We fit welding robots into the panel halls of one shipyard customer, where welders now follow long seams by hand. We need an arc welding robot on a floor track; the control cabinets and welding source are ordered separately.

1. Volume: 60 systems a year, all for similar halls.
2. Seams up to 5 m long, welded in one pass along the track. Travel between seams at 0.5 m/s or more.
3. Reach of at least 1,850 mm from the arm's upright axis to the wrist centre, with the arm turning at least 150° each way.
4. Payload of 6 kg at the tool flange, torch and joint sensing included. The wire tip returns to a point within ±0.2 mm.
5. The torch turns 180° each way about its mounting axis, and tilts 90° each way at any such turn.
6. The torch is a water-cooled 500 A type. Its 22 mm cable has 38 mm plugs at both ends, and must be changeable on site without opening the wrist.
7. Wire of 1.2 mm comes on 300 mm spools of 15 kg, which travel with the robot.
8. The joint is measured 40 to 80 mm ahead of the arc.
9. Torch cleaning and wire cutting must not send the robot to an end of the track.
10. Track and carriage fit a floor strip of 9 m by 1.3 m. The floor varies by 15 mm. Total mass is at most 2,000 kg.
11. Power, gas, water and 6 bar air come from behind the track; the front stays free for people.
12. Two shifts a day at -10 to 45 °C, in spatter and grinding dust.
13. Travel and turning have hard stops. A damaged turning stop is replaced with hand tools.
14. Cost aim: €45,000 for parts and assembly, without cabinets and welding source.

---

I start with the loads, because they size everything from the wrist to the floor. With the arm stretched level, I estimate 55 kg of lower arm at 0.42 m from the shoulder, 36 kg of elbow at 0.88 m, 16 kg of forearm at 1.54 m, 2 kg of wrist at 1.93 m and the 6 kg payload at 2.24 m. That is about 97 kg m, or 950 N m at the shoulder. The elbow sees about 230 N m. About the turning axis the same masses make some 150 kg m². Arm, carriage and welding gear come to about 550 kg on the rails.

**A bed that can be milled in pieces**

Travel of 6,000 mm leaves room to start and stop around a 5 m seam. A bed in one length needs a 7 m milling machine, so I split it into three pairs of 2.4 m beams. Solid bars of 200 x 150 would weigh 3.4 t for the two lines, far over the limit. Box section with a 10 mm wall takes about 720 kg. With about 5 kN midway between feet 1,150 mm apart, a beam sags F L³/48EI = 0.03 mm. The sleepers give more, up to 0.85 mm as bare plates between jacks. What feet and ties save has to be worked out and measured, and the rest packed underneath.

Three feet are welded under each beam and a flat bar on top, and both are milled after welding. Every rail seat then has the same height over its feet. Both ends of a splice stand on one milled sleeper seat, located by dowels. M16 jack screws level the bed, with 15 mm of room downward and about 10 mm upward.

The carriage runs on four size 35 guide blocks, 490 mm apart across the track and 320 mm along it. A 1 kW servo drives a module 3 pinion on a rack through a 16:1 gearbox. Accelerating 550 kg at 3 m/s² takes 1,650 N; the drive is rated at 2,200 N and reaches 640 mm/s. At that speed the carriage holds ½ x 550 x 0.64² = 113 J, and the motor's rotor some tens of joules more. Two rubber buffers of 90 J each take it, once the limit switch has cut the drive. A drive still pushing at 5,500 N uses up the other 67 J in 12 mm, so they must be larger.

**What rides along**

A torch cleaner at the end of the track would cost up to 6,000/640 = 9 s of travel each way. I put it on a post on the carriage, with its own catch tray. The spool goes on the turret. The wire feeder could stand on the carriage too, but would then push thin wire through the whole arm. I mount it behind the elbow, where its 4.8 kg costs the shoulder about 40 N m.

All supply lines pass under the far beam and into an energy chain between the beams. Its bend radius is 121 mm, so I allow no line over 16 mm; the welding current is split into two 14 mm cables. At the left end of travel the chain's upper run is 3.4 m long, too much to hang free. So it lies down on the way there and glides, first on the lower run and then on 16 polyethylene bars. A bar's second screw sits in a slot: 0.19 mm/m/K x 30 K x 0.26 m = 1.5 mm of growth, and the slot gives 2.1.

**The six arm axes**

The links of 840 and 1,070 mm, with offsets of 160 and 240 mm, reach 160 + 840 + √(240² + 1,070²) = 2,097 mm. The reducers of the turret, shoulder and elbow are cycloidal units with their own main bearings, so the castings need no seats for main bearings.

- Turret: 2 kW, about 124:1, 910 N m rated and 2,300 peak. The peak gives the stretched arm 15 rad/s². The reducer is hollow, and the harness rises through it.
- Shoulder: 3 kW, 121:1, 1,225 N m against 950.
- Elbow: 1 kW, 105:1, 400 N m against 230.
- Forearm roll: 400 W, 76 N m. The payload 0.3 m off the axis asks for 18.
- Wrist bend: 100 W, 22 N m against about 19. This is the tightest axis.
- Flange: 100 W, 12 N m. The whole payload 100 mm off the axis would ask for 6.

A 100 mm motor directly on each wrist reducer would make the wrist over 300 mm wide. I set both motors at the root of the fork and bring their motion forward by toothed belts inside the cheeks, which keeps it to 190 mm. The second drive turns the flange through a bevel pair, because the torch cable needs the middle. I buy that pair lapped and set 0.02 mm of backlash with a shim and a ground spacer. At a pitch radius of 33 mm, and with the wire tip 75 mm off the axis, that is 0.05 mm at the tip.

The 38 mm plugs fix the cable's way: 40 mm clear from feeder to torch. The forearm therefore needs a large-bore strain-wave unit of 56 mm, with a printed nylon guide tube inside. The wrist motors' leads lie in grooves of that tube and turn with it.

**Iron near the floor, aluminium at the end**

The cost aim and 60 sets a year decide the processes. Sand-casting patterns are cheap enough to share over that number; dies are not. Base, turret and lower arm are ductile iron, which is cheap and more than twice as stiff as aluminium. Elbow, forearm and wrist are cast A356, since every kilogram there loads the shoulder. The castings have draft, cored rooms and, on most machined faces, 3 mm or more of stock. Carriage, riser and brackets are mostly laser-cut plate, bent, screwed or welded. Spur gears are hobbed from 42CrMo4 and induction-hardened.

The turning stop is a 40 mm S355 pin in a boss on the base. The drive's peak puts 2,300/0.185 = 12.4 kN on it, 121 mm above the boss, or about 240 MPa against a yield of 345. In an overrun it should bend at 30 kN, for which boss and lug have yet to be calculated, and it lifts out once a set screw is slack.

Spatter and dust call for rail cover strips, block scrapers, a hood and skirts. An automatic lubricator feeds the four blocks and the rack, so two-shift work doesn't depend on a grease round. The joint sensor hangs beside the torch. Its laser and camera lean toward the torch and meet about 60 mm ahead of the arc; both sit behind a glass with a steel shield.

**Building and servicing**

The bed is levelled and anchored first (its anchors aren't in the model yet), then come rails, blocks, the welded carriage and the chain. The arm goes up joint by joint, each of the first four reducers with its O-rings and a diamond pin that clocks it to its link. Wrist belts go on with their motors pushed forward in slots. Gauge-key notches and pin holes reset the zeros. Harness glands are split, and the wrist leads unplug at the feeder plate.

**Check against the brief**

- Volume: met by castings and cut plate without dies.
- Seam length and speed: met, 6,000 mm and 640 mm/s.
- Reach and turning: met, 2,097 mm and ±170°.
- Payload: not yet shown at 6 kg with its centre 0.3 m from the wrist centre: 19 of 22 N m leaves out the torch cable's stiffness and the motor's derating at 45 °C, which have to be worked out. Torch and sensor use 5.5 kg, so little can be added.
- Repeatability: to be tested.
- Torch motion: met by the axes, ±210° of turn; how the sensor's cable, which runs outside the wrist, follows a full turn is to be tested. The torch cable's twist, up to 360° over some 1.3 m, has to be cleared with its maker. The sensor clears the forearm at every turn for tilts from -125° to +110°. Beyond that, up to the ±135° limits, the controller must block some turns. It must also correct the flange, which turns with the bend axis.
- Cable change: the way is wide enough, with 1 mm around the plug; screwing the plug home at the torch, deep inside the hollow tool, is to be tested. The cable's bow at the wrist is about 660 mm long where 630 is needed, which is thin, and it stands outside the fork where it can snag; a longer bow and a guard are needed.
- Wire spool: met, the turret carries a 300 mm spool of 15 kg.
- Joint measurement: met, about 60 mm ahead with the wire square to the work.
- Cleaning: met, always beside the arm.
- Space: met, 7.94 m by about 1.11 m, without the moving arm.
- Floor: met, about 25 mm of adjustment.
- Mass: open. The estimate, just under 1,900 kg, leaves only 5%, so the first system must be weighed.
- Supplies: met, all from behind. People in front stand within the arm's reach; a scanner or fence has to be agreed with the customer.
- Duty and climate: to be tested, above all how the loaded chain lands on its bars.
- Stops: both are there, and the pin bears the drive's peak; its overrun and its change, and larger buffers with the drive still pushing, are to be tested.
- Cost: not costed until quotes are in. Sand castings, a bed of stock sections and one sleeper for all places serve it.

design.py (build123d, millimetres) builds the pieces and their assembly, and ends with product, the parts list, where each made piece names the folder of its shop programs. Its other words: bodies: what moves as one, the first standing still; joins: how the copies of a body hold; joints: a tree, each at 0 in the pose drawn; stops: copies that meet at the end of a range; couples: gears, screws, belts and cables; cables: drawn only; order: each copy with the way it comes from, and how far; show: about six seconds of the product at work; stands: false if it is held, hung or bolted down; mounted: what a wall, door or bench holds; slings: cloth or cord fast to two bodies; yearly: how many are made in a year; spec: the ratings, loads, sizes and flows of such a product; drives: what moves each axis; tools: tool points with their payload. Part 1 of 6:

FILE: design.py
"""Six-axis arc welding robot on a floor track, with torch, seam sensor, wire spool and torch cleaner."""

import math
from bisect import bisect
from functools import cache
from itertools import accumulate
from typing import NamedTuple

from build123d import *
from build123d.topology import SkipClean


# ---------------------------------------------------------------- kinds of feature

# ISO metric screws: pitch, tap drill, clearance hole, counterbore, socket head (diameter, key)
THREADS = {3: (0.5, 2.5, 3.4, 6, 5.5, 2.5), 4: (0.7, 3.3, 4.5, 8, 7, 3), 5: (0.8, 4.2, 5.5, 10, 8.5, 4), 6: (1, 5, 6.6, 11, 10, 5),
           8: (1.25, 6.8, 9, 15, 13, 6), 10: (1.5, 8.5, 11, 18, 16, 8), 12: (1.75, 10.2, 13.5, 20, 18, 10), 16: (2, 14, 17.5, 26, 24, 14)}
DRILL_POINT = 140
DRAFT = 1.5
BLEND = 6  # fillet where the bodies of a casting meet
STOCK = 3  # left on castings for machining
PLAY = 0.06  # of a pilot in its bore
PRESS = 0.02  # interference of a bearing ring, and of a pin's p6 shank
EDGE_BREAK = 0.3  # of cut edges that a hand meets
# A dowel beside a pilot or a round dowel is a diamond pin: it bears on two lands, and takes up 0.1 each way in their distance
DIAMOND, DIAMOND_PLAY, DIAMOND_LAND, DIAMOND_WAIST = "diamond locating pin, ground, shank p6,", 0.04, 0.2, 0.7  # land and waist as parts of its diameter
CORD, CRUSH = 2, 2.8  # an O-ring round a pilot, and the chamfer that squeezes it by 18%
FACE_CORD, FACE_GROOVE = 3, 2.3  # an O-ring between two faces, and the depth of its seat
FLIP = Rot(180, 0, 0)


def polar(radius, angle, centre=(0, 0)):
    return centre[0] + radius * math.cos(math.radians(angle)), centre[1] + radius * math.sin(math.radians(angle))


def ring(count, diameter, start=0, centre=(0, 0)):
    return [polar(diameter / 2, start + 360 * k / count, centre) for k in range(count)]


def grid(us, vs, centre=(0, 0)):
    return [(centre[0] + u, centre[1] + v) for v in vs for u in us]


def both(size):
    return -size, size


def on_x(spots, centre=(0, 0)):
    """A pattern about Z as it lies once Z is turned onto X."""
    return [(centre[0] + v, centre[1] - u) for u, v in spots]


def point(way, level, u, v):
    return Vector({"X": (level, u, v), "Y": (u, level, v), "Z": (u, v, level)}[way[1]])


def outward(way):
    return point(way, 1 if way[0] == "+" else -1, 0, 0)


class Holes(NamedTuple):
    """Holes in the face at level that looks along way. kind: clear (for a screw of that size), tap (blind), tap through, ream (blind), ream through, drill or spot face."""
    way: str
    level: float
    spots: list
    size: float
    depth: float
    kind: str = "clear"
    sink: float = 0  # depth of the counterbore
    fine: float = 0  # pitch of a fine thread
    frame: Location = Location()  # turns holes that lie along no axis

    @property
    def pitch(self):
        return self.fine or THREADS[self.size][0]

    @property
    def drill(self):
        if self.kind.startswith("tap"):
            return self.size - self.fine if self.fine else THREADS[self.size][1]
        return THREADS[self.size][2] if self.kind == "clear" else self.size - 0.2 * self.kind.startswith("ream")

    @property
    def drilled(self):
        """Depth to which the drill's full diameter goes."""
        return self.depth + {"tap": 2.5 * self.pitch if self.kind == "tap" else 0, "ream": 1.5}.get(self.kind, 0)

    def mouths(self, down=0):
        return [self.frame * Location(Plane(point(self.way, self.level, *s) - outward(self.way) * down, z_dir=outward(self.way))) for s in self.spots]

    def heads(self, at=Location()):
        return [at * mouth for mouth in self.mouths(self.sink)]

    def backs(self, at=Location()):
        """Where the heads lie if the screws go in from the far end."""
        return [at * mouth * FLIP for mouth in self.mouths(self.depth)]

    def threads(self):
        return [{"male": False, "d": self.size, "pitch": self.pitch, "from": tuple(a.position), "to": tuple(b.position)} for a, b in zip(self.mouths(), self.mouths(self.depth))]

    def tools(self):
        wide = self.drill if self.kind == "clear" else self.size
        steps = [(THREADS[self.size][3], 0), (THREADS[self.size][3], -self.sink)] if self.sink else []
        steps += [(wide, -self.sink), (wide, -self.depth)]
        if self.kind in ("tap", "ream"):
            steps += [(self.drill, -self.depth), (self.drill, -self.drilled), (0, -self.drilled - self.drill / 2 / math.tan(math.radians(DRILL_POINT / 2)))]
        hole = turned([(0, 0), *steps] + [(0, -self.depth)] * (steps[-1][0] > 0))
        return [hole.moved(mouth) for mouth in self.mouths()]


class Bore(NamedTuple):
    """A round seat or spot face, open along way, from its mouth down to its floor; lead is the chamfer at the mouth."""
    way: str
    mouth: float
    floor: float
    d: float
    centre: tuple = (0, 0)
    lead: float = 0

    def tools(self):
        depth = abs(self.mouth - self.floor)
        rim = [(self.d + 2 * self.lead, 0)] * (self.lead > 0) + [(self.d, -self.lead)]
        return [turned([(0, 0), *rim, (self.d, -depth), (0, -depth)]).moved(self.place())]

    def place(self, down=0):
        return Location(Plane(point(self.way, self.mouth, *self.centre) - outward(self.way) * down, z_dir=outward(self.way)))


class Pocket(NamedTuple):
    """A milled face or pocket within corners (u, v, radius), open along way, from its mouth down to its floor."""
    way: str
    mouth: float
    floor: float
    corners: list

    def tools(self):
        return [prism(self.corners, self.way[1], self.floor, self.mouth)]


class Groove(NamedTuple):
    """A round-ended groove on an arc about Z, from the angle start to the angle end, open along way, from its mouth down to its floor."""
    way: str
    mouth: float
    floor: float
    radius: float
    width: float
    start: float
    end: float

    def corners(self, side):
        """Ends and middles of the four arcs that run so far from the groove's middle line, anticlockwise."""
        wall = lambda r, angles: [polar(self.radius + r, angle) for angle in angles]
        angles = (self.start, (self.start + self.end) / 2, self.end)
        return [*wall(side, angles), polar(side, self.end + 90, polar(self.radius, self.end)), *wall(-side, angles[::-1]), polar(side, self.start - 90, polar(self.radius, self.start))]

    def tools(self):
        at = [Vector(*corner, self.floor) for corner in self.corners(self.width / 2)]
        return [Solid.extrude(Face(Wire([Edge.make_three_point_arc(at[k], at[k + 1], at[(k + 2) % 8]) for k in (0, 2, 4, 6)])), (0, 0, self.mouth - self.floor))]


class Flange(NamedTuple):
    """A flange of a sheet, bent up on the right of the line from start to end; corners, holes (along, out, diameter) and windows are measured from the end of the bend."""
    start: tuple
    end: tuple
    corners: list
    holes: list = []
    angle: float = 90
    windows: list = []


class Sheet(NamedTuple):
    """A laser-cut piece: its base lies on z = 0; the inner radius of its bends is the thickness times bend."""
    t: float
    corners: list
    holes: list = []
    windows: list = []
    flanges: list = []
    bend: float = 1


class Gear(NamedTuple):
    """A spur gear: its turned section (diameter, z), and teeth between z0 and z1."""
    module: float
    teeth: int
    z0: float
    z1: float
    section: list

    @property
    def radius(self):
        return self.module * self.teeth / 2


def rect(u0, u1, v0, v1, r=0):
    return [(u0, v0, r), (u1, v0, r), (u1, v1, r), (u0, v1, r)]


def sized(spots, d):
    return [(*spot, d) for spot in spots]


def clear(size):
    return THREADS[size][2]


ZERO_KEY = 6  # width of the gauge key that lies in the notches of two links when their axis is at zero


def zero_notch(way, mouth, floor, angle, inner, outer, centre=(0, 0)):
    """A radial notch for the gauge key."""
    return Pocket(way, mouth, floor, [(*polar(v, angle + 90, polar(u, angle, centre)), r) for u, v, r in rect(inner, outer, *both(ZERO_KEY / 2), 2.5)])


def earth_tap(way, level, spots):
    return Holes(way, level, spots, 6, 9, "tap")


# ---------------------------------------------------------------- axes and pose

SHOULDER_REACH, SHOULDER_HEIGHT = 160, 480
LOWER_ARM_LENGTH, LOWER_ARM_OFFSET = 840, 112
ELBOW_OFFSET, FOREARM_LENGTH, FLANGE_FACE = 240, 1070, 115
J1, J2, J3, J4, J5, J6 = -58, 77, -141, -60, -16, -80  # each link's angle to the one before it
J1_RANGE, J1_STOP = 170, 172  # each way: the controller's limit, and the stop pin behind it
TRAVEL = (-4480, 1520)


# ---------------------------------------------------------------- bought drives

class Servo(NamedTuple):
    """An AC servo with brake and encoder: its flange lies on z = 0 and its shaft points to -z."""
    square: float
    plate: float
    pilot: float
    spigot: float
    circle: float
    screw: int
    shaft: float
    reach: float
    key: float
    draw: int
    length: float
    socket: float  # diameter of the power connector
    grams: float
    rating: str

    @property
    def bolts(self):
        return Holes("+Z", self.plate, ring(4, self.circle, 45), self.screw, self.plate)

    @property
    def shoulder(self):
        return -self.spigot - 2

    @property
    def end_hole(self):
        return Holes("-Z", -self.reach, [(0, 0)], self.draw, 3 * self.draw, "tap")


FRAME_130 = (130, 12, 110, 5, 145, 8, 22, 55, 6, 6)
SERVO_1KW = Servo(*FRAME_130, 150, 27, 7500, "1 kW 4.8 N m, to 3500 rpm,")
SERVO_2KW = Servo(*FRAME_130, 185, 32, 9800, "2 kW 9.5 N m, to 3500 rpm,")
SERVO_3KW = Servo(*FRAME_130, 205, 32, 13000, "3 kW 14.3 N m, to 3500 rpm,")
SERVO_400W = Servo(60, 7, 50, 3, 70, 5, 14, 30, 5, 4, 135, 15, 1700, "400 W 1.27 N m, to 6000 rpm,")
SERVO_100W = Servo(40, 5, 30, 2.5, 46, 4, 8, 25, 0, 0, 100, 12, 700, "100 W 0.32 N m, to 6000 rpm,")
KEYS = {32: (10, 19), 22: (6, 13.5), 14: (5, 9)}  # DIN 6885 key (h9, in a JS9 keyway) by its shaft: width, and height over the axis
SHAFT_FLAT = 3.3  # from the axis of an 8 mm shaft


class Cycloid(NamedTuple):
    """A cycloidal reducer: its case bolts to z = 0, its output face is at CYCLOID_FACE, and the motor's flange is at -gap."""
    flange: float
    thick: float
    body: float
    rear: float
    output: float
    gap: float
    seal: float  # bore of the O-ring on the output face, within the screws
    case_bolts: Holes
    output_taps: Holes
    dowel: Holes


CYCLOID_FACE, CYCLOID_CASE, CYCLOID_SEAT = 55, 40, 45  # the output face and the case's end
J2_REDUCER = Cycloid(221, 25, 182, 25, 160, 47, 90, Holes("+Z", 25, ring(12, 202, 15), 10, 25), Holes("+Z", CYCLOID_FACE, ring(10, 126), 12, 22, "tap"),
                     Holes("+Z", CYCLOID_FACE, [polar(68, 18)], 8, 11, "ream"))
J3_REDUCER = Cycloid(159, 20, 118, 10, 108, 75, 42, Holes("+Z", 20, ring(12, 142, 15), 8, 20), Holes("+Z", CYCLOID_FACE, ring(10, 70), 10, 18, "tap"),
                     Holes("+Z", CYCLOID_FACE, [polar(45, 18)], 8, 11, "ream"))
INPUT_TOP = 44  # end of a reducer's input gear

# Hollow cycloidal reducer of J1, in the base's coordinates
J1_SEAT, TURRET_FACE, J1_FLANGE, J1_SLEEVE = 128, 186, 164, 206
J1_CARRIER_D, J1_CASE_D, J1_FLANGE_D = 176, 199, 250
J1_MOTOR_ANGLE = 170
J1_CARRIER_TAPS = Holes("-Z", J1_SEAT, ring(9, 142), 12, 22, "tap")
J1_CARRIER_DOWEL = Holes("-Z", J1_SEAT, [polar(71, 20)], 8, 11, "ream")
J1_CASE_BOLTS = Holes("-Z", J1_FLANGE, ring(12, 228, J1_MOTOR_ANGLE)[1:], 10, TURRET_FACE - J1_FLANGE)
J1_SLEEVE_TAPS = Holes("+Z", J1_SLEEVE, ring(6, 90), 6, 15, "tap through")

# Large-bore strain-wave unit of J4, along the forearm from the elbow axis
J4_INPUT, J4_FLANGE, J4_SEAT, J4_OUTPUT = 247, 265, 285, 330
J4_BODY_D, J4_OUTPUT_D, J4_INPUT_D, J4_SLEEVE_D, J4_BORE, J4_OUTPUT_SEAL = 120, 110, 72, 60, 56, 66
J4_CASE_BOLTS = Holes("-Z", J4_FLANGE, ring(12, 135, 15), 5, J4_SEAT - J4_FLANGE)
J4_OUTPUT_TAPS = Holes("+Z", J4_OUTPUT, ring(8, 82, 22.5), 6, 15, "tap")
J4_OUTPUT_DOWEL = Holes("+Z", J4_OUTPUT, [(41, 0)], 6, 9, "ream")
J4_INPUT_TAPS = Holes("-Z", J4_INPUT, ring(4, 65), 4, 8, "tap through")

# Strain-wave units of J5 and J6, from their flange's seat
WAVE_FLANGE_D, WAVE_BODY_D, WAVE_OUTPUT_D, WAVE_OUTPUT = 79, 60, 48, -22
WAVE_CASE_BOLTS = Holes("+Z", 8, ring(6, 70, 30), 4, 8)
WAVE_OUTPUT_TAPS = Holes("-Z", WAVE_OUTPUT, ring(6, 24, 30), 5, 12, "tap")
WAVE_DOWEL = Holes("-Z", WAVE_OUTPUT, [(-17, 0)], 4, 6, "ream")

# Planetary gearbox of the track drive, from its flange
GEARBOX_LENGTH, GEARBOX_PILOT, GEARBOX_SHAFT, GEARBOX_SHOULDER, GEARBOX_END = 140, 90, 32, -16, -65
GEARBOX_TAPS = Holes("-Z", 0, ring(4, 108, 45), 8, 18, "tap")
GEARBOX_MOTOR_TAPS = Holes("+Z", GEARBOX_LENGTH, SERVO_1KW.bolts.spots, 8, 16, "tap")

# ---------------------------------------------------------------- gears and belts

BACKLASH = 0.12
TRACK_BORE = GEARBOX_SHAFT - PRESS  # shrunk on over the key, so that reversing torque doesn't fret it
TRACK_PINION = Gear(3, 22, -66, -36, [(TRACK_BORE, -66), (72, -66), (72, -36), (52, -36), (52, GEARBOX_SHOULDER - 1), (50, GEARBOX_SHOULDER), (33, GEARBOX_SHOULDER), (TRACK_BORE, GEARBOX_SHOULDER - 0.5)])
J1_PINION = Gear(2.5, 22, -56, -25, [(22, -56), (60, -56), (60, -25), (40, -25), (40, -8), (38, -7), (23, -7), (22, -7.5)])
J1_GEAR = Gear(2.5, 74, 233, 257, [(63, 206), (104 + PLAY, 206), (104 + PLAY, 203.5), (105, 203), (116, 203), (116, 233), (190, 233), (190, 257), (76, 257), (76, 269),
                                    (70 + PRESS, 269), (70 + PRESS, 278), (68, 279), (63, 279)])
J4_PINION = Gear(1.5, 30, -38, -20, [(14, -31), (22, -31), (22, -38), (48, -38), (48, -20), (30, -20), (30, -6), (28, -5), (15, -5), (14, -5.5)])  # passes its motor's pilot
J4_GEAR = Gear(1.5, 54, 222, 236, [(J4_BORE, 222), (84, 222), (84, 236), (77, 236), (77, 250), (J4_INPUT_D + 1, 250), (J4_INPUT_D + PLAY, 249.5), (J4_INPUT_D + PLAY, J4_INPUT), (J4_BORE, J4_INPUT)])
J1_GEAR_BOLTS = Holes("+Z", J1_GEAR.z1, J1_SLEEVE_TAPS.spots, 6, J1_GEAR.z1 - J1_SLEEVE, sink=23)
J4_GEAR_BOLTS = Holes("-Z", J4_GEAR.z0, J4_INPUT_TAPS.spots, 4, J4_INPUT - J4_GEAR.z0)
MITRE_MODULE, MITRE_TEETH, MITRE_WHEEL_TEETH, MITRE_FACE = 1.5, 38, 44, 8  # the wheel is the larger, for its bore
MITRE_BACKLASH = 0.02  # of the lapped pair, as shim and spacer set it: 2.1 minutes of arc at the flange
MITRE_SHIM = (30, 42, 1)  # DIN 988, behind the pinion; its thickness is chosen at assembly
PULLEY_TEETH, PULLEY_D, PULLEY_WIDTH, PULLEY_RIM, PULLEY_RIM_D = 18, 27.5, 11, 1.5, 32  # HTD 5M
PULLEY_SPIGOT, PULLEY_FLANGE_T, PULLEY_FLARE = 20, 0.5, 0.4  # the second flange goes on a spigot once the grooves are cut
LIP_BORE, LIP_D, LIP_HEIGHT = 18.4, 21.2, 0.5  # the spigot's lip, as rolled over that flange
GROOVE_D, GROOVE_DEPTH, BELT_WIDTH, BELT_BACK = 3.2, 2.2, 9, 1.7
PULLEY_SCREW = Holes("+X", PULLEY_D / 2, [(0, PULLEY_WIDTH / 2)], 4, PULLEY_D / 2 - 2, "tap through")

# ---------------------------------------------------------------- track

# The bed is three pairs of beams. Both ends of a splice stand on one milled seat of a sleeper, where dowels bring them in line; the faces that meet are left bare, for earth.
BEAM, BEAM_HEIGHT, BEAM_WALL, BEAM_LENGTH, GAUGE, TRACK_END = 200, 150, 10, 2400, 490, 2160
BEAM_XS = [TRACK_END - BEAM_LENGTH * (k + 0.5) for k in range(3)]
TRACK_START = TRACK_END - 3 * BEAM_LENGTH
FOOT_SPAN, ANCHORS, ANCHOR_HOLE = 820, both(55), 22  # each end of a sleeper stands on a jack screw between two anchors
FLOOR_PLATE = Sheet(10, rect(-90, 90, -45, 45, 8), sized(grid(ANCHORS, [0]), ANCHOR_HOLE))
SLEEPER = Sheet(20, rect(-100, 100, -450, 450, 15), sized(grid(ANCHORS, both(FOOT_SPAN / 2)), ANCHOR_HOLE))
SLEEPER_XS, SLEEPER_Z, JACK_LENGTH = [TRACK_END - BEAM_LENGTH / 2 * k for k in range(7)], 25, 60
JACK_TAPS = Holes("+Z", SLEEPER.t, grid([0], both(FOOT_SPAN / 2)), 16, SLEEPER.t, "tap through")
# Three feet are welded under each beam, and then milled and reamed: the pad is milled with the beam standing on them. Their screws go in from above, beside the beam
FOOT_LENGTH, FOOT_WIDTH, FOOT_T, FOOT_STOCK, FOOT_ROW = 90, 270, 12, 6, 120
SPLICE_X, SLEEPER_SEAT = 50, SLEEPER.t - 2  # from a splice to the middle of a foot; height of a sleeper's seats
FOOT_XS = (SPLICE_X - BEAM_LENGTH / 2, 0, BEAM_LENGTH / 2 - SPLICE_X)
FOOT_FACE = Pocket("-Z", -FOOT_STOCK, 0, rect(*both(FOOT_LENGTH / 2 + 1), *both(FOOT_WIDTH / 2 + 1)))
FOOT_BOLTS = Holes("+Z", FOOT_T, grid([0], both(FOOT_ROW)), 12, FOOT_T)
FOOT_DOWEL = Holes("+Z", FOOT_T, [(28, FOOT_ROW)], 10, FOOT_T, "ream through")
SLEEPER_SEATS = [Pocket("+Z", SLEEPER.t, SLEEPER_SEAT, rect(-101, 101, y - FOOT_WIDTH / 2 - 2, y + FOOT_WIDTH / 2 + 2)) for y in both(GAUGE / 2)]
SLEEPER_TAPS, SLEEPER_DOWELS = (Holes("+Z", SLEEPER_SEAT, [(x + u, y + v) for x, y in grid((-SPLICE_X, 0, SPLICE_X), both(GAUGE / 2)) for u, v in holes.spots], holes.size, SLEEPER_SEAT, kind)
                                for holes, kind in ((FOOT_BOLTS, "tap through"), (FOOT_DOWEL, "ream through")))
SLEEPER_TOP, BEAM_FOOT = SLEEPER_Z + SLEEPER.t, SLEEPER_Z + SLEEPER_SEAT + FOOT_T
BEAM_TOP = BEAM_FOOT + BEAM_HEIGHT
TIE, TIE_WALL, TIE_LENGTH = 80, 5, GAUGE - FOOT_WIDTH - 30
TIE_TAPS = Holes("+Z", TIE / 2, grid([0], both(15)), 5, TIE_WALL, "tap through")
END_CAP = Sheet(6, rect(-94, 94, -69, 69, 14), [(0, -45, 10)])  # with a vent
RAIL_WIDTH, RAIL_HEIGHT, RAIL_ENDS = 34, 29, (-4800, 1680)  # size 35 profile rail
RAIL_PITCH, STRIP_WIDTH, STRIP_T = 80, 20, 0.5  # a steel strip is glued flush into the rail's groove, over its screws
RACK_Y, RACK_TIP, RACK_BACK, RACK_HEIGHT, RACK_PITCH, RACK_ENDS = 52, 69, 40, 29, 300, (-4820, 1470)  # from the far beam's middle

# A flat bar is welded on each beam, and milled once welded: its stock takes up the tube's bow and hollow. The far rail and the rack lie against a rib, and the near rail is set parallel
PAD_SEAT, PAD_STOCK, PAD_RIB = 14, 6, 5
PLAIN_PAD, RACK_PAD = (-40, 40, PAD_SEAT + PAD_STOCK), (-40, 70, PAD_SEAT + PAD_RIB + PAD_STOCK)  # near side, far side, thickness as bought
RAIL_SEAT = BEAM_TOP + PAD_SEAT
PAD_RAIL_TAPS = Holes("+Z", PAD_SEAT, [(RAIL_PITCH * (k - 14.5), 0) for k in range(30)], 8, PAD_SEAT, "tap through")
PAD_RACK_TAPS = PAD_RAIL_TAPS._replace(spots=[(RACK_PITCH * (k - 3.5), RACK_Y) for k in range(8)])
BEAM_RAIL_TAPS, BEAM_RACK_TAPS = (taps._replace(level=BEAM_HEIGHT / 2, depth=BEAM_WALL) for taps in (PAD_RAIL_TAPS, PAD_RACK_TAPS))  # the same holes, where they go on through the beam


def pad_face(pad, near, far, floor=PAD_SEAT):
    return Pocket("+Z", pad[2], floor, rect(*both(BEAM_LENGTH / 2 + 1), near, far))


PLAIN_SEAT = pad_face(PLAIN_PAD, PLAIN_PAD[0] - 1, PLAIN_PAD[1] + 1)
RACK_SEATS = dict(rail=pad_face(RACK_PAD, RACK_PAD[0] - 1, RAIL_WIDTH / 2), rack=pad_face(RACK_PAD, RACK_BACK, RACK_PAD[1] + 1), rib=pad_face(RACK_PAD, RAIL_WIDTH / 2 - 1, RACK_BACK + 1, PAD_SEAT + PAD_RIB))
RAIL_BOLTS = Holes("+Z", RAIL_HEIGHT, [(x + u, 0) for x in BEAM_XS for u, _ in PAD_RAIL_TAPS.spots if RAIL_ENDS[0] < x + u < RAIL_ENDS[1]], 8, RAIL_HEIGHT, sink=12)
RACK_BOLTS = Holes("+Z", RACK_HEIGHT, [(x + u, v) for x in BEAM_XS for u, v in PAD_RACK_TAPS.spots if RACK_ENDS[0] < x + u < RACK_ENDS[1]], 8, RACK_HEIGHT, sink=12)
STOP, STOP_HEIGHT, STOP_SPAN, BUFFER_D, BUFFER_LENGTH = 50, 100, GAUGE - 20, 50, 40
STOP_TAP = Holes("+X", STOP / 2, [(0, 68)], 10, 28, "tap")
CAM = Sheet(15, [(-40, 0), (40, 0), (40, 35, 3), (-40, 35, 3)])  # stands on edge and trips a limit switch

CHAIN_PITCH, CHAIN_HEIGHT, CHAIN_WIDTH, CHAIN_SIDE = 75, 80, 100, 10
CHAIN_START, CHAIN_LINKS = 625, (16, 5, 31)  # links in the upper run, the bend and the lower run
CHAIN_RADIUS = CHAIN_PITCH / 2 / math.sin(math.pi / 2 / CHAIN_LINKS[1])
CHAIN_END = CHAIN_START + CHAIN_PITCH * (CHAIN_LINKS[0] - CHAIN_LINKS[2])
CHAIN_TURN = CHAIN_START + CHAIN_PITCH * CHAIN_LINKS[0]
CHAIN_REACH = CHAIN_TURN + TRAVEL[1] / 2 + CHAIN_RADIUS + CHAIN_HEIGHT / 2  # of its bend, at the end of the travel
TROUGH_ENDS = (*SLEEPER_XS[5:0:-1], round(CHAIN_REACH + 50, -1))  # from the left, tie to tie: two glide troughs, the anchor trough, the landing trough and the chain trough
TROUGH_HALF, TROUGH_T, TROUGH_SIDE = 52, 2, 36
TROUGH_Z, TROUGH_FOOT, TROUGH_OUTSIDE = SLEEPER_TOP + TIE, TROUGH_ENDS[-1] - 25, TROUGH_HALF + 2 * TROUGH_T
TROUGH_SCREWS = [[(x + v, 0) for x in SLEEPER_XS for _, v in TIE_TAPS.spots if start < x + v < end] for start, end in zip(TROUGH_ENDS, TROUGH_ENDS[1:])]
CHAIN_FEET = grid([-55], both(22))  # from an end pivot
TRACK_EARTH = (-705, -18)
# What runs in the chain: diameter; place toward +Y and upward in the lower run
BUNDLE = {"valves": (7, 33.5, -24, -960), "power": (16, 18.8, -14.5, -985), "wrist power": (15, 18.5, 2.8, -1008),
          "right switch": (4, 25, 14.5, -1024), "left switch": (4, 20.5, 14.5, -1032), "lubricator": (4, 19.5, 20.5, -1040), "J7 encoder": (6, 14.5, 16, -1050),
          "signal": (16, 0, -20, -1070), "earth": (7, -4, -5, None), "J7 power": (9, 4, 4, -1095), "gas": (10, -3, 20, -1115),
          "first weld": (14, -18.5, -14, -1140), "second weld": (14, -18.5, 1.5, -1165), "water out": (8, -14.7, 16, -1185), "water back": (8, -23, 14, -1200), "air": (8, -33.5, -24, -1220)}
SEPARATORS, SHELVES = (-28.5, -9.75, 9.75, 28.5), ((-6.25, 9.25), (-10.5, 12), (-5.6, 11.4))  # in every second link: the upright walls, and the shelves between each two
RELIEF_X, RELIEF_T, RELIEF_HALF = CHAIN_END - 105, 20, 49  # a strain relief grips every line at each end of the chain


def relief_bolts(x, height):
    return Holes("+Z", height, grid([x], both(42)), 6, height, sink=6)


RELIEF_BOLTS = relief_bolts(RELIEF_X, 76)
CHAIN_LOW = TROUGH_Z + TROUGH_T + CHAIN_HEIGHT / 2
CHAIN_HIGH = CHAIN_LOW + 2 * CHAIN_RADIUS

# Toward the left end of the travel the upper run lies down and glides between high walls: on the lower run, and past the anchor on a row of plastic bars on each wall
GLIDE_SIDE, GLIDE_SIDE_ENDS = 116, (300, 450)  # the high walls, and where they slope down to the low ones
GLIDE_Z = CHAIN_LOW + CHAIN_HEIGHT / 2 + 1  # the bars stand just over the lower run, so that the upper run never strikes its end
GLIDE_PITCH, GLIDE_GAP, GLIDE_WIDTH, GLIDE_HEIGHT, GLIDE_LEAD, GLIDE_COUNT = 400, 4, 20, 30, 3, 8
GLIDE_LENGTH, GLIDE_XS = GLIDE_PITCH - GLIDE_GAP, [TROUGH_ENDS[0] + GLIDE_PITCH * (k + 0.5) for k in range(GLIDE_COUNT)]
GLIDE_SCREW_SPAN, GLIDE_SLOT = 260, 9  # a bar's left screw fixes it; its right one is only snug, in a slot that lets it grow with warmth
GLIDE_PILOTS = Holes("+Y", GLIDE_WIDTH / 2, grid(both(GLIDE_SCREW_SPAN / 2), [-GLIDE_HEIGHT / 2]), 3.8, GLIDE_WIDTH, "drill")
ENTRY_X, ENTRY_LENGTH, ENTRY_HALF, ENTRY_SLOPE = -830, 200, 44, 30  # the lines rise to the anchor through a window in the trough's floor


def entry_window(wider=0):
    return rect(ENTRY_X - ENTRY_LENGTH / 2 - wider, ENTRY_X + ENTRY_LENGTH / 2 + wider, *both(ENTRY_HALF + wider), 12 + wider)


def channel(t, start, end, half, side, holes=()):
    """A sheet along X with a flange of that height on both long edges."""
    return Sheet(t, rect(start, end, *both(half)), list(holes), flanges=[Flange((a, y), (b, y), rect(0, end - start, 0, side)) for a, b, y in ((start, end, -half), (end, start, half))])


def glide_channel(rim, holes, windows=()):
    """A trough whose walls rise to the corners (x, height) of rim, with a hole and a slot for each glide bar."""
    start, end, level = rim[0][0], rim[-1][0], GLIDE_Z - GLIDE_HEIGHT / 2 - TROUGH_Z - 2 * TROUGH_T
    walls = []
    for a, b, y in ((start, end, -TROUGH_HALF), (end, start, TROUGH_HALF)):
        top = sorted(((abs(x - a), height) for x, height in rim), reverse=True)
        fixed, free = ([abs(x + u - a) for x in GLIDE_XS if start < x < end] for u, _ in GLIDE_PILOTS.spots)
        slots = [rect(u - GLIDE_SLOT / 2, u + GLIDE_SLOT / 2, level - clear(5) / 2, level + clear(5) / 2, 2) for u in free]
        walls.append(Flange((a, y), (b, y), [(0, 0), (end - start, 0), *top], sized(grid(fixed, [level]), clear(5)), windows=slots))
    return Sheet(TROUGH_T, rect(start, end, *both(TROUGH_HALF)), holes, list(windows), walls)


GLIDE_TROUGH = glide_channel(grid(TROUGH_ENDS[:2], [GLIDE_SIDE]), sized(TROUGH_SCREWS[0], clear(5)))
ANCHOR_TROUGH = glide_channel(grid(TROUGH_ENDS[2:4], [GLIDE_SIDE]),
                              sized([TRACK_EARTH, *RELIEF_BOLTS.spots, *((CHAIN_END + u, v) for u, v in CHAIN_FEET)], clear(6)) + sized(TROUGH_SCREWS[2], clear(5)), [entry_window()])
LANDING_TROUGH = glide_channel(grid((TROUGH_ENDS[3], GLIDE_SIDE_ENDS[0]), [GLIDE_SIDE]) + grid((GLIDE_SIDE_ENDS[1], TROUGH_ENDS[4]), [TROUGH_SIDE]), sized(TROUGH_SCREWS[3], clear(5)))
CHAIN_TROUGH = channel(TROUGH_T, *TROUGH_ENDS[4:], TROUGH_HALF, TROUGH_SIDE, sized(TROUGH_SCREWS[4], clear(5)) + [(TROUGH_FOOT, 0, clear(10))])

# ---------------------------------------------------------------- carriage

CARRIAGE_X, BLOCK_SPAN = -80, 320
BLOCK_LENGTH, BLOCK_WIDTH, BLOCK_HEIGHT = 112, 70, 48  # size 35 guide block
BLOCK_TAPS = Holes("+Z", BLOCK_HEIGHT, grid(both(25), both(25)), 8, 12, "tap")
BLOCK_PORT = Holes("+X", BLOCK_LENGTH / 2, [(0, 39)], 6, 10, "tap")  # for grease, over the rail
SADDLE_LENGTH, SADDLE_T = 420, 20
SADDLE_BOLTS = Holes("+Z", SADDLE_T, [(x + u, v) for x in both(BLOCK_SPAN / 2) for u, v in BLOCK_TAPS.spots], 8, SADDLE_T, sink=9)
SADDLE_TAPS = Holes("+Z", SADDLE_T, grid((-BLOCK_SPAN / 2, 0, BLOCK_SPAN / 2), [0]), 16, SADDLE_T, "tap through")
DECK_T, DECK_X, DECK_Y = 20, (-448, 130), (-415, 650)
SADDLE_Z, SEAT_DEPTH = RAIL_SEAT + BLOCK_HEIGHT, 1
DECK_Z = SADDLE_Z + SADDLE_T - SEAT_DEPTH
DECK_SEATS = [Pocket("-Z", 0, SEAT_DEPTH, rect(DECK_X[0] - 10, DECK_X[1] + 10, y - BLOCK_WIDTH / 2 - 2, y + BLOCK_WIDTH / 2 + 2)) for y in both(GAUGE / 2)]
STRIKER = Sheet(10, rect(-30, 30, -41, -3, 3))  # backs the hood where a buffer meets it
DECK_TOP = DECK_Z + DECK_T
DECK_BOLTS = Holes("+Z", DECK_T, [(CARRIAGE_X + u, y) for y in both(GAUGE / 2) for u, _ in SADDLE_TAPS.spots], 16, DECK_T)
DRIVE_AT = (-200, GAUGE / 2 + RACK_TIP - TRACK_PINION.module + TRACK_PINION.radius)
DRIVE_PLATE, DRIVE_PLATE_T = rect(-100, 100, -60, 60), 15
DRIVE_PLATE_TAPS = Holes("+Z", 0, grid(both(84), both(40)), 10, DRIVE_PLATE_T, "tap through")
DRIVE_PLATE_CUTS = [Bore("+Z", 0, -DRIVE_PLATE_T, GEARBOX_PILOT + PLAY, lead=0.5), DRIVE_PLATE_TAPS, Holes("+Z", 0, GEARBOX_TAPS.spots, 8, DRIVE_PLATE_T)]
SHROUD_TAPS = Holes("+Y", 60, grid(both(60), [-DRIVE_PLATE_T / 2]), 5, 10, "tap")
SHROUD_SIDE = [(0, 0), (60, 0), (60, 81), (17, 81), (17, 112, 2), (0, 112, 2)]  # from its upper edge; it reaches over the rack
PINION_GUARD = Sheet(2, rect(-68, 68, -83, -1), sized(SHROUD_TAPS.spots, clear(5)), flanges=[
    Flange((-68, -18), (-68, -78), SHROUD_SIDE), Flange((68, -78), (68, -18), [(0, 0), (60, 0), *((60 - c[0], *c[1:]) for c in SHROUD_SIDE[:1:-1])]), Flange((-65, -83), (65, -83), rect(0, 130, 0, 53))])
DRIVE_BOLTS = Holes("+Z", DECK_T, grid(both(84), both(40), DRIVE_AT), 10, DECK_T)  # in wide holes that let the mesh be set
SWITCH_SPOTS = grid(both(80), [GAUGE / 2 - 66], (CARRIAGE_X, 0))  # one limit switch for each end, each with its own cam
J7_BATTERY_AT, J7_BATTERY_SPAN = (-280, 480), 76
J7_BATTERY_TAPS = Holes("+Z", DECK_T, grid([0], both(J7_BATTERY_SPAN / 2), J7_BATTERY_AT), 4, 8, "tap")
# A lubricator on the deck feeds five steel pipes under it: one to each guide block, and one to a felt pinion that greases the rack
LUBRICATOR_AT, LUBRICATOR_HOLE, PIPE_D = (20, 450), 40, 4
LUBRICATOR_BOLTS = Holes("+Z", 6, grid([0], both(44)), 6, 6)
LUBRICATOR_TAPS = Holes("+Z", DECK_T, [(LUBRICATOR_AT[0] + u, LUBRICATOR_AT[1] + v) for u, v in LUBRICATOR_BOLTS.spots], 6, DECK_T, "tap through")
FELT_PINION = Gear(TRACK_PINION.module, 18, -62, -38, [(12.1, -62), (60, -62), (60, -38), (12.1, -38)])
FELT_PINION_AT = (DRIVE_AT[0] + 13 * math.pi * FELT_PINION.module, DRIVE_AT[1] - TRACK_PINION.radius + FELT_PINION.radius)
FELT_AXLE_TAP = Holes("-Z", 0, [FELT_PINION_AT], 10, DECK_T, "tap through")
PIPE_CLIP_TAP, PIPE_CLIP_WAYS = Holes("-Z", 0, [(-45, 0)], 4, 10, "tap"), grid(both(8), [5])
HOOD_T, HOOD_EDGE, SKIRT_DEPTH = 2, -305, 135
HOOD_SCREWS = Holes("+Z", DECK_T, grid((-435, -325), (-385, -270, -150, 315, 490, 620)), 6, DECK_T, "tap through")
SKIRT_SPOTS = grid((-430, -162, 105), [DECK_T / 2])
BASE_SQUARE, BASE_DOWELS = grid(both(130), both(130)), [(75, 144), (-75, -144)]
TIE_HOLES = Holes("+Z", DECK_T, [(CARRIAGE_X + u, v) for u, v in BASE_SQUARE], 6, DECK_T)  # under the base's screws: long screws hold the welded carriage here while it is milled
DECK = Sheet(DECK_T, rect(*DECK_X, *DECK_Y), sized(DECK_BOLTS.spots, clear(16)) + [(*LUBRICATOR_AT, LUBRICATOR_HOLE)], [rect(DRIVE_AT[0] - 67, DRIVE_AT[0] + 67, DRIVE_AT[1] - 67, DRIVE_AT[1] + 67, 3)])
DECK_CUTS = [HOOD_SCREWS, TIE_HOLES, Holes("+Z", DECK_T, DRIVE_BOLTS.spots, 12.5, DECK_T, "drill"), Holes("+Z", DECK_T, SWITCH_SPOTS, 18, DECK_T, "tap through", fine=1), J7_BATTERY_TAPS,
             LUBRICATOR_TAPS, FELT_AXLE_TAP, PIPE_CLIP_TAP, Holes("-Y", DECK_Y[0], SKIRT_SPOTS, 6, 12, "tap"), Holes("+Y", DECK_Y[1], SKIRT_SPOTS, 6, 12, "tap")]
HOOD_BEND = DECK_X[0] - STRIKER.t + HOOD_T
SKIRT = Sheet(HOOD_T, rect(HOOD_BEND - 2 * HOOD_T, DECK_X[1], DECK_T - SKIRT_DEPTH, DECK_T, 3), sized(SKIRT_SPOTS, clear(6)))
HOOD_CLEAR = [(355, SKIRT_DEPTH - 2), (355, 78), (320, 78), (320, 50), (160, 50), (160, 78)]  # clears a beam, its rail and the rack
HOOD_GAP = 9  # round the high walls of the troughs
HOOD_CLEAR += grid([TROUGH_OUTSIDE + HOOD_GAP], (HOOD_CLEAR[-1][1], DECK_TOP - HOOD_T - (TROUGH_Z + 2 * TROUGH_T + GLIDE_SIDE + HOOD_GAP)))
HOOD_TOP = [(HOOD_BEND, -DECK_Y[1]), (HOOD_EDGE, -DECK_Y[1]), (HOOD_EDGE, -122), (-352, -122, 6), (-352, 122, 6), (HOOD_EDGE, 122), (HOOD_EDGE, -DECK_Y[0]), (HOOD_BEND, -DECK_Y[0])]
HOOD = Sheet(HOOD_T, HOOD_TOP, sized([(x, -y) for x, y in HOOD_SCREWS.spots], clear(6)), flanges=[
    Flange((HOOD_BEND, -DECK_Y[0]), (HOOD_BEND, -DECK_Y[1]), [(y - DECK_Y[0], out) for y, out in (
        (DECK_Y[0], 0), (DECK_Y[1], 0), (DECK_Y[1], SKIRT_DEPTH - 2), *HOOD_CLEAR, *((-y, out) for y, out in HOOD_CLEAR[::-1]), (DECK_Y[0], SKIRT_DEPTH - 2))])])

RISER_HEIGHT, RISER_TOP_T, RIB_SPAN, WALL_SPAN, RIB_T, WALL_T = 187, 24, 360, 208, 15, 12
RISER_TOP = DECK_TOP + RISER_HEIGHT + RISER_TOP_T
OUTRIGGER, OUTRIGGER_Z, OUTRIGGER_END, TUBE_WALL = 80, 422, 490, 5
CABLE_HOLE = 68
SLOT_PLAY = 1.2  # takes up the scatter of hot-rolled plate; the weld closes it
OUTRIGGER_START = CARRIAGE_X + RIB_SPAN / 2 + RIB_T / 2


def slotted(half, span, slot):
    """A riser plate with two half-depth slots from its upper edge, for the plates that cross it."""
    gap = [((x + side * (slot + SLOT_PLAY) / 2, z)) for x in (span / 2, -span / 2) for side, z in ((1, RISER_HEIGHT), (1, RISER_HEIGHT / 2), (-1, RISER_HEIGHT / 2), (-1, RISER_HEIGHT))]
    return [(-half, 0), (half, 0), (half, RISER_HEIGHT), *gap, (-half, RISER_HEIGHT)]


RISER_WALL = Sheet(WALL_T, slotted(260, RIB_SPAN, RIB_T))
RISER_RIB = Sheet(RIB_T, slotted(188, WALL_SPAN, WALL_T), [(0, RISER_TOP - RISER_TOP_T - OUTRIGGER_Z, CABLE_HOLE)])
RISER_PLATE = rect(CARRIAGE_X - 270, CARRIAGE_X + 270, -200, 200, 4)
RISER_CUTS = [Holes("+Z", 0, BASE_SQUARE, 16, RISER_TOP_T, "tap through"), Holes("+Z", 0, BASE_DOWELS, 12, RISER_TOP_T, "ream through")]
BRACKET_HALF, BRACKET_T = 49, 4
BRACKET_Z = CHAIN_HIGH - CHAIN_HEIGHT / 2 - BRACKET_T
END_PLATE = Sheet(6, rect(-63, 63, -68, 60, 4), [(0, 0, CABLE_HOLE)])
BRACKET_X = (OUTRIGGER_END + END_PLATE.t, 660)
BRACKET_RELIEF_X = CHAIN_START - CHAIN_PITCH - RELIEF_T / 2 - 1
BRACKET_RELIEF_BOLTS = relief_bolts(BRACKET_RELIEF_X, 90)
BRACKET_RELIEF_HOLES = Holes("+Z", BRACKET_T, BRACKET_RELIEF_BOLTS.spots, 6, BRACKET_T)
CHAIN_BRACKET = channel(BRACKET_T, *BRACKET_X, BRACKET_HALF, 104, sized([(CHAIN_START + u, v) for u, v in CHAIN_FEET], clear(6)))

POST, POST_X, POST_TOP, CLEANER_TILT = 60, 456, 690, 30
POST_FOOT = OUTRIGGER_Z + OUTRIGGER / 2
CLEANER_TAPS = Holes("-Z", 0, grid((0, 62), both(54)), 8, 16, "tap")
SHELF = Sheet(8, rect(-45, 80, -72, 72, 6), sized(CLEANER_TAPS.spots, clear(8)))
SPRAYER_Z, TRAY_Z, TRAY_TILT = 520, 566, 12
SPRAYER_TAPS = Holes("-X", -POST / 2, grid([0], both(28), (0, SPRAYER_Z)), 5, TUBE_WALL + 1, "tap through")
TRAY_CHEEK = Sheet(5, [(-10, 525, 4), (50, 525, 30), (74, 568, 8), (158, 550, 4), (160, 588, 4), (76, 606, 12), (62, 644, 4), (-10, 644, 4)])
TRAY_T, TRAY_ENDS, TRAY_SPOTS = 2.5, (55, 210), grid((25, 60), [26])  # from the post; screws from the start of a side
TRAY_HALF, TRAY_LENGTH = POST / 2 + TRAY_CHEEK.t - TRAY_T, TRAY_ENDS[1] - TRAY_ENDS[0]
TRAY_SIDE, TRAY_RAKE = 56, 41  # height of a side, and how far its front edge leans out
TRAY = Sheet(TRAY_T, rect(*TRAY_ENDS, *both(TRAY_HALF)), flanges=[
    Flange((TRAY_ENDS[0], -TRAY_HALF), (TRAY_ENDS[1], -TRAY_HALF), [(0, 0), (TRAY_LENGTH, 0), (TRAY_LENGTH + TRAY_RAKE, TRAY_SIDE, 4), (24, TRAY_SIDE, 4)], sized(TRAY_SPOTS, clear(5))),
    Flange((TRAY_ENDS[1], TRAY_HALF), (TRAY_ENDS[0], TRAY_HALF), [(0, 0), (TRAY_LENGTH, 0), (TRAY_LENGTH - 24, TRAY_SIDE, 4), (-TRAY_RAKE, TRAY_SIDE, 4)],
           sized([(TRAY_LENGTH - u, v) for u, v in TRAY_SPOTS], clear(5)))])
TRAY_END_HALF = TRAY_HALF + TRAY_T - 0.1

TRAY_END = Sheet(TRAY_T, [(0, -TRAY_END_HALF, 3.5), (68, -TRAY_END_HALF), (68, TRAY_END_HALF), (0, TRAY_END_HALF, 3.5)])  # welded in between the sides; it closes the tray's low end
TRAY_TAPS = Holes("+Z", TRAY_CHEEK.t, [polar(2 * TRAY_T + v, 90 - TRAY_TILT, polar(TRAY_ENDS[0] + u, -TRAY_TILT, (POST / 2, TRAY_Z))) for u, v in TRAY_SPOTS], 5, TRAY_CHEEK.t, "tap through")

# ---------------------------------------------------------------- base

BASE_HALF, BASE_FOOT, BASE_D, BASE_TOP, BASE_WALL = 160, 27, 296, 183, 10
BOX_END, BOX_FRONT, BOX_HALF, BOX_TOP, NECK_HALF = -305, -163, 123, 176, 85
TUBE_D, TUBE_BORE, TUBE_TOP = 60, 50, 294  # the harness tube of J1
SHELF_UNDERSIDE = 104
LID_SCREWS = Holes("+Z", BOX_TOP, grid((-295, -236, -177), both(109)), 5, 10, "tap")
PLATE_SCREWS = Holes("-X", BOX_END, grid((-102, 0, 102), (26, 152)), 5, 9, "tap")
BASE_BOLTS = Holes("+Z", BASE_FOOT, BASE_SQUARE, 16, BASE_FOOT)
CARRIER_BOLTS = Holes("-Z", SHELF_UNDERSIDE, J1_CARRIER_TAPS.spots, 12, J1_SEAT - SHELF_UNDERSIDE)
TUBE_TAPS = Holes("-Z", SHELF_UNDERSIDE, ring(4, 78, 45), 5, 10, "tap")
NIPPLE_RIB = BASE_D / 2 + 3  # at the foot; it leans in with the draft
NIPPLE_Z, BREATHER_Z, CARRIER_SEAL = 55, 162, 112
BASE_NIPPLE, BASE_BREATHER = (Holes("+X", NIPPLE_RIB - z * math.tan(math.radians(DRAFT)) + 0.2, [(0, z)], 10, 24, "tap through") for z in (NIPPLE_Z, BREATHER_Z))
GREASE_INLET = Holes("-Z", SHELF_UNDERSIDE, [(52, 0)], 6, J1_SEAT + 2 * STOCK - SHELF_UNDERSIDE, "tap through")  # a tube leads here from the nipple
# The stop of J1 is a mild steel pin in a boss outside the base, which a lug under the turret meets. It bears the drive's peak torque; in an overrun it bends over the boss at 30 kN,
# takes 800 J in 9 degrees, and is then seen to be bent and is drawn out upward.
STOP_RADIUS, STOP_ANGLE, STOP_BOSS, STOP_BOSS_TOP, STOP_PIN_D, STOP_PIN_TOP, STOP_SLEEVE = 185, 20, 70, 75, 40, 206, (21.5, 30, 22)
STOP_SPOT = polar(STOP_RADIUS, STOP_ANGLE)
STOP_SOCKET = Bore("+Z", STOP_BOSS_TOP, 15, STOP_PIN_D, STOP_SPOT, 1)
STOP_SCREW_TAP = Holes("+X", STOP_BOSS / 2 + 1, [(0, 50)], 8, (STOP_BOSS - STOP_PIN_D) / 2 + 2, "tap through", frame=Pos(*STOP_SPOT) * Rot(0, 0, STOP_ANGLE))
STOP_PIN_FOOT, STOP_NECK, STOP_NECK_D, STOP_SHANK = STOP_SOCKET.floor, STOP_PIN_TOP - STOP_SLEEVE[2], STOP_SLEEVE[0] + 0.5, STOP_PIN_D - 0.1
STOP_PIN = [(0, STOP_PIN_FOOT), (STOP_SHANK - 3, STOP_PIN_FOOT), (STOP_SHANK, STOP_PIN_FOOT + 1.5), (STOP_SHANK, STOP_NECK - 3), (STOP_SHANK - 6, STOP_NECK), (STOP_NECK_D + 2, STOP_NECK),
            (STOP_NECK_D, STOP_NECK + 1), (STOP_NECK_D, STOP_PIN_TOP - 1), (STOP_NECK_D - 2, STOP_PIN_TOP), (0, STOP_PIN_TOP)]
EARTH_BOSS = (-258, -214, 78, BOX_HALF, 130, 150)  # cast on the inside of the box
BASE_EARTH_TAPS = earth_tap("+Z", EARTH_BOSS[5] - 2, grid((-247, -225), [89]))
BASE_CUTS = dict(
    foot=Pocket("-Z", -2 * STOCK, 0, rect(BOX_END - 20, STOP_RADIUS + STOP_BOSS / 2, *both(BASE_HALF + 10))),
    under_shelf=Bore("-Z", SHELF_UNDERSIDE - STOCK, SHELF_UNDERSIDE, 172),
    tube_bore=Bore("-Z", SHELF_UNDERSIDE, J1_SEAT, TUBE_D + 0.1, lead=CRUSH),
    carrier_bolts=CARRIER_BOLTS, tube_taps=TUBE_TAPS, grease_inlet=GREASE_INLET, dowels=Holes("-Z", 0, BASE_DOWELS, 12, BASE_FOOT + 2, "ream through"),
    carrier_seat=Bore("+Z", J1_SEAT + 4, J1_SEAT, J1_CARRIER_D + PLAY, lead=0.5), seal_seat=Bore("+Z", J1_SEAT, J1_SEAT - FACE_GROOVE, CARRIER_SEAL + 2 * FACE_CORD),
    lid_face=Pocket("+Z", BOX_TOP + 2 * STOCK, BOX_TOP, rect(BOX_END - 20, -157, *both(BOX_HALF + 12))),
    lid_screws=LID_SCREWS, bolts=BASE_BOLTS, washer_seats=Holes("+Z", BASE_FOOT + 2, BASE_SQUARE, 34, 2, "spot face"),
    plate_face=Pocket("-X", BOX_END - 2 * STOCK, BOX_END, rect(*both(BOX_HALF + 12), -12, BOX_TOP + 12)),
    window=Pocket("-X", BOX_END, BOX_END + 24, rect(-88, 88, 34, 146, 12)), plate_screws=PLATE_SCREWS, nipple=BASE_NIPPLE, breather=BASE_BREATHER,
    carrier_dowel=J1_CARRIER_DOWEL._replace(way="+Z"), stop_socket=STOP_SOCKET, stop_screw=STOP_SCREW_TAP, zero_notch=zero_notch("+Z", BASE_TOP, BASE_TOP - 10, 90, 139, 152),
    earth_face=Pocket("+Z", EARTH_BOSS[5], BASE_EARTH_TAPS.level, rect(EARTH_BOSS[0] - 8, EARTH_BOSS[1] + 8, 70, 97, 9)), earth_taps=BASE_EARTH_TAPS)
J1_TUBE = [(TUBE_BORE, 98), (90, 98), (90, SHELF_UNDERSIDE), (TUBE_D, SHELF_UNDERSIDE), (TUBE_D, TUBE_TOP - 3), (TUBE_D - 2, TUBE_TOP), (TUBE_BORE + 2, TUBE_TOP), (TUBE_BORE, TUBE_TOP - 1)]
J1_TUBE_BOLTS = Holes("-Z", 98, TUBE_TAPS.spots, 5, 6)
GUARD_AT, GUARD_RADIUS, GUARD_SWEEP, GUARD_HEADING = (-424, -92), 380, 46, -45  # the corrugated conduit that holds the hose up, outside the shoulder's sweep
LID_T = 6
HOSE_D, GUARD_SPIGOT = 32, 41.4  # the guard's fitting lines its hole in the lid
GUARD_HOLES = Holes("+Z", LID_T, grid([0], both(34), GUARD_AT), 5, LID_T)  # the guard's screws go on into the hose's clamp
BOARD_AT, BOARD_SIZE, BOARD_HOLES, STANDOFF = (-236, 0), (76, 110), grid(both(33), both(50)), 10
BOARD_T, CELL_YS = 1.6, (-22, 2)
HOLDER_PEGS = [(side * 23.24, y - side * 6, 2.64) for y in CELL_YS for side in (-1, 1)]  # of two AA holders
BASE_LID = Sheet(LID_T, [(BOX_END, 118, 4), (BOX_FRONT - 4, 118, 4), (BOX_FRONT - 4, -118, 4), (-296, -118, 6), (-312, -138, 8), (-452, -138, 14), (-452, -46, 14), (-330, -46, 12), (BOX_END, -10, 12)],
                 [(*GUARD_AT, GUARD_SPIGOT + 0.6)])
LID_CUTS = [GUARD_HOLES, Holes("+Z", LID_T, LID_SCREWS.spots, 5, LID_T), Holes("+Z", LID_T, [(BOARD_AT[0] + u, BOARD_AT[1] + v) for u, v in BOARD_HOLES], 4.2, LID_T, "drill")]
BASE_EARTH = (64, 70)  # the stud for the lead to the track, on the connector plate
PLUG_LEVEL, PLUG_HALF, CONNECTOR_T = 90, 60, 5  # size 24 B multipole housings, upright
PLUG_SPOTS, PLUG_BOLTS = grid((-46, 30), [PLUG_LEVEL]), grid(both(16), both(65))
PLUG_TAPS = Holes("+Z", CONNECTOR_T, [(u + a, v + b) for u, v in PLUG_SPOTS for a, b in PLUG_BOLTS], 4, CONNECTOR_T, "tap through")
CONNECTOR_PLATE = Sheet(CONNECTOR_T, rect(-114, 114, 14, 166, 6), sized(PLATE_SCREWS.spots, clear(5)) + [(*BASE_EARTH, clear(6))], [rect(u - 17.5, u + 17.5, v - 54, v + 54, 3) for u, v in PLUG_SPOTS])
# The harness is gripped behind the sockets and again where it leaves the turret
CLAMP_HOLE, CLAMP_BORE, CLAMP_WALL, HARNESS_LEVELS, HARNESS_GRIP = 36, 21, 3, {"turret": 62, "elbow": 104}, 95
HARNESS_BRACKET = channel(CLAMP_WALL, 38, 128, 73, HARNESS_GRIP - 2 * CLAMP_WALL, [(z, 0, CLAMP_HOLE) for z in HARNESS_LEVELS.values()])

# ---------------------------------------------------------------- turret

SKIRT_D, TURRET_DECK = 320, 285
J1_MOTOR_AT = polar(J1_GEAR.radius + J1_PINION.radius, J1_MOTOR_ANGLE)
SHOULDER = (SHOULDER_REACH, SHOULDER_HEIGHT)
# height; rear, front; right, left; fullness; parting
PYLON = [(235, -52, 150, -120, 90, 2.4, 0), (290, -48, 184, -80, 66, 3, 0), (340, -46, 226, -52, 44, 4, 0), (400, -8, 264, -43, 32, 5, 0),
         (445, 22, 283, -42, 30, 6, 0), (608, 32, 288, -42, 30, 6, 0)]
PYLON_END, PYLON_WALL = (128, "z"), 10
PAD_REAR, PAD_SIDES = -190, (-84, 122)
TURRET_GLAND, TURRET_GLAND_FACE, TURRET_GLAND_BOSS = (6, 318), 62, 64
TURRET_GLAND_WALL = 14  # the boss goes on inside, behind the spot face and round the whole thread
HAND_HOLE, HAND_HOLE_FACE = (26, 327), 72  # the harness and its plugs go in here
HARNESS_COVER_SPOTS = grid(both(60), both(26))
HARNESS_COVER_TAPS = Holes("+Y", HAND_HOLE_FACE, [(HAND_HOLE[0] + u, HAND_HOLE[1] + v) for u, v in HARNESS_COVER_SPOTS], 5, 9, "tap")
HARNESS_COVER = Sheet(CLAMP_WALL, rect(-67, 67, -34, 34, 7), sized(HARNESS_COVER_SPOTS, clear(5)) + [(0, 0, CLAMP_HOLE)])
# The lug of the stop is what two grooves leave of a wedge under the motor pad
STOP_PLAY, STOP_LUG, STOP_WEDGE = 4, STOP_ANGLE + 180, rect(PAD_REAR + 1, -120, TURRET_FACE + 1, 215)  # beside the pin's sleeve; the lug's angle; the wedge at the parting
STOP_END = 180 - J1_STOP + math.degrees(STOP_PLAY / STOP_RADIUS)
STOP_GROOVES = [Groove("-Z", TURRET_FACE, STOP_PIN_TOP + 2, STOP_RADIUS, STOP_SLEEVE[1] + 2 * STOP_PLAY, *ends) for ends in ((STOP_LUG - 70, STOP_LUG - STOP_END), (STOP_LUG + STOP_END, STOP_LUG + 20))]
TURRET_EARTH_TAP = earth_tap("+Z", TURRET_DECK, [(-100, 106)])
SKIRT_PAD, SKIRT_PAD_ANGLE, SKIRT_PAD_FACE = rect(-107, -37, 189, 232, 4), 244, SKIRT_D / 2 + 1.5  # a flat pad on the skirt, for a user's bracket; screws close its holes
SKIRT_PAD_SEAT = Pocket("-Z", TURRET_FACE, SKIRT_PAD[2][1] + 2, [(*polar(v, SKIRT_PAD_ANGLE + 90, polar(u, SKIRT_PAD_ANGLE)), r) for u, v, r in rect(SKIRT_PAD_FACE, SKIRT_PAD_FACE + 26, -55, 55, 11)])
SKIRT_TAPS = Holes("+X", SKIRT_PAD_FACE, grid(both(26), [202]), 5, 8, "tap", frame=Rot(0, 0, SKIRT_PAD_ANGLE))
SPOOL_PAD, SPOOL_PAD_FACE = (44, 412), 50
J2_MOTOR_FACE = J2_REDUCER.gap - CYCLOID_SEAT
SPOOL_ARM_TAPS = Holes("+Y", SPOOL_PAD_FACE, ring(3, 38, 90, SPOOL_PAD), 8, 16, "tap")
GUARD_FOOT_TAPS = Holes("+Z", TURRET_DECK, [(-138, -70), (-84, -70)], 5, 8, "tap")
JUNCTION_TAPS = Holes("-X", PAD_REAR, [(-56, 254), (26, 254)], 5, 10, "tap")
GREASE_PORTS = J1_CASE_BOLTS.spots[9::-6]  # in line with two screws of the reducer, whose holes go through and are plugged over the screws
PLUG_SEAT_D = 20  # of the machined flat under a plug's bonded seal
TURRET_PLUGS = Holes("+Z", TURRET_DECK - 7, GREASE_PORTS, 10, 18, "tap through")  # let out the grease of J1
TURRET_PLUG_SEATS = [Pocket("+Y" if y > 0 else "-Y", math.copysign(SKIRT_D / 2, y), y - math.copysign(PLUG_SEAT_D / 2, y), rect(x - PLUG_SEAT_D, x + PLUG_SEAT_D, TURRET_PLUGS.level, TURRET_PLUGS.level + 22, 9))
                     for x, y in sorted(GREASE_PORTS, key=lambda port: port[1])]  # milled in from the rim
CLAMPING_HOLES = Holes("-Z", TURRET_FACE, GREASE_PORTS, 10, 36, "tap through")
J2_PLUG = Holes("+Y", J2_MOTOR_FACE, [polar(76, 90, SHOULDER)], 10, J2_MOTOR_FACE + CYCLOID_SEAT - J2_REDUCER.rear, "tap through")  # lets out the grease of J2
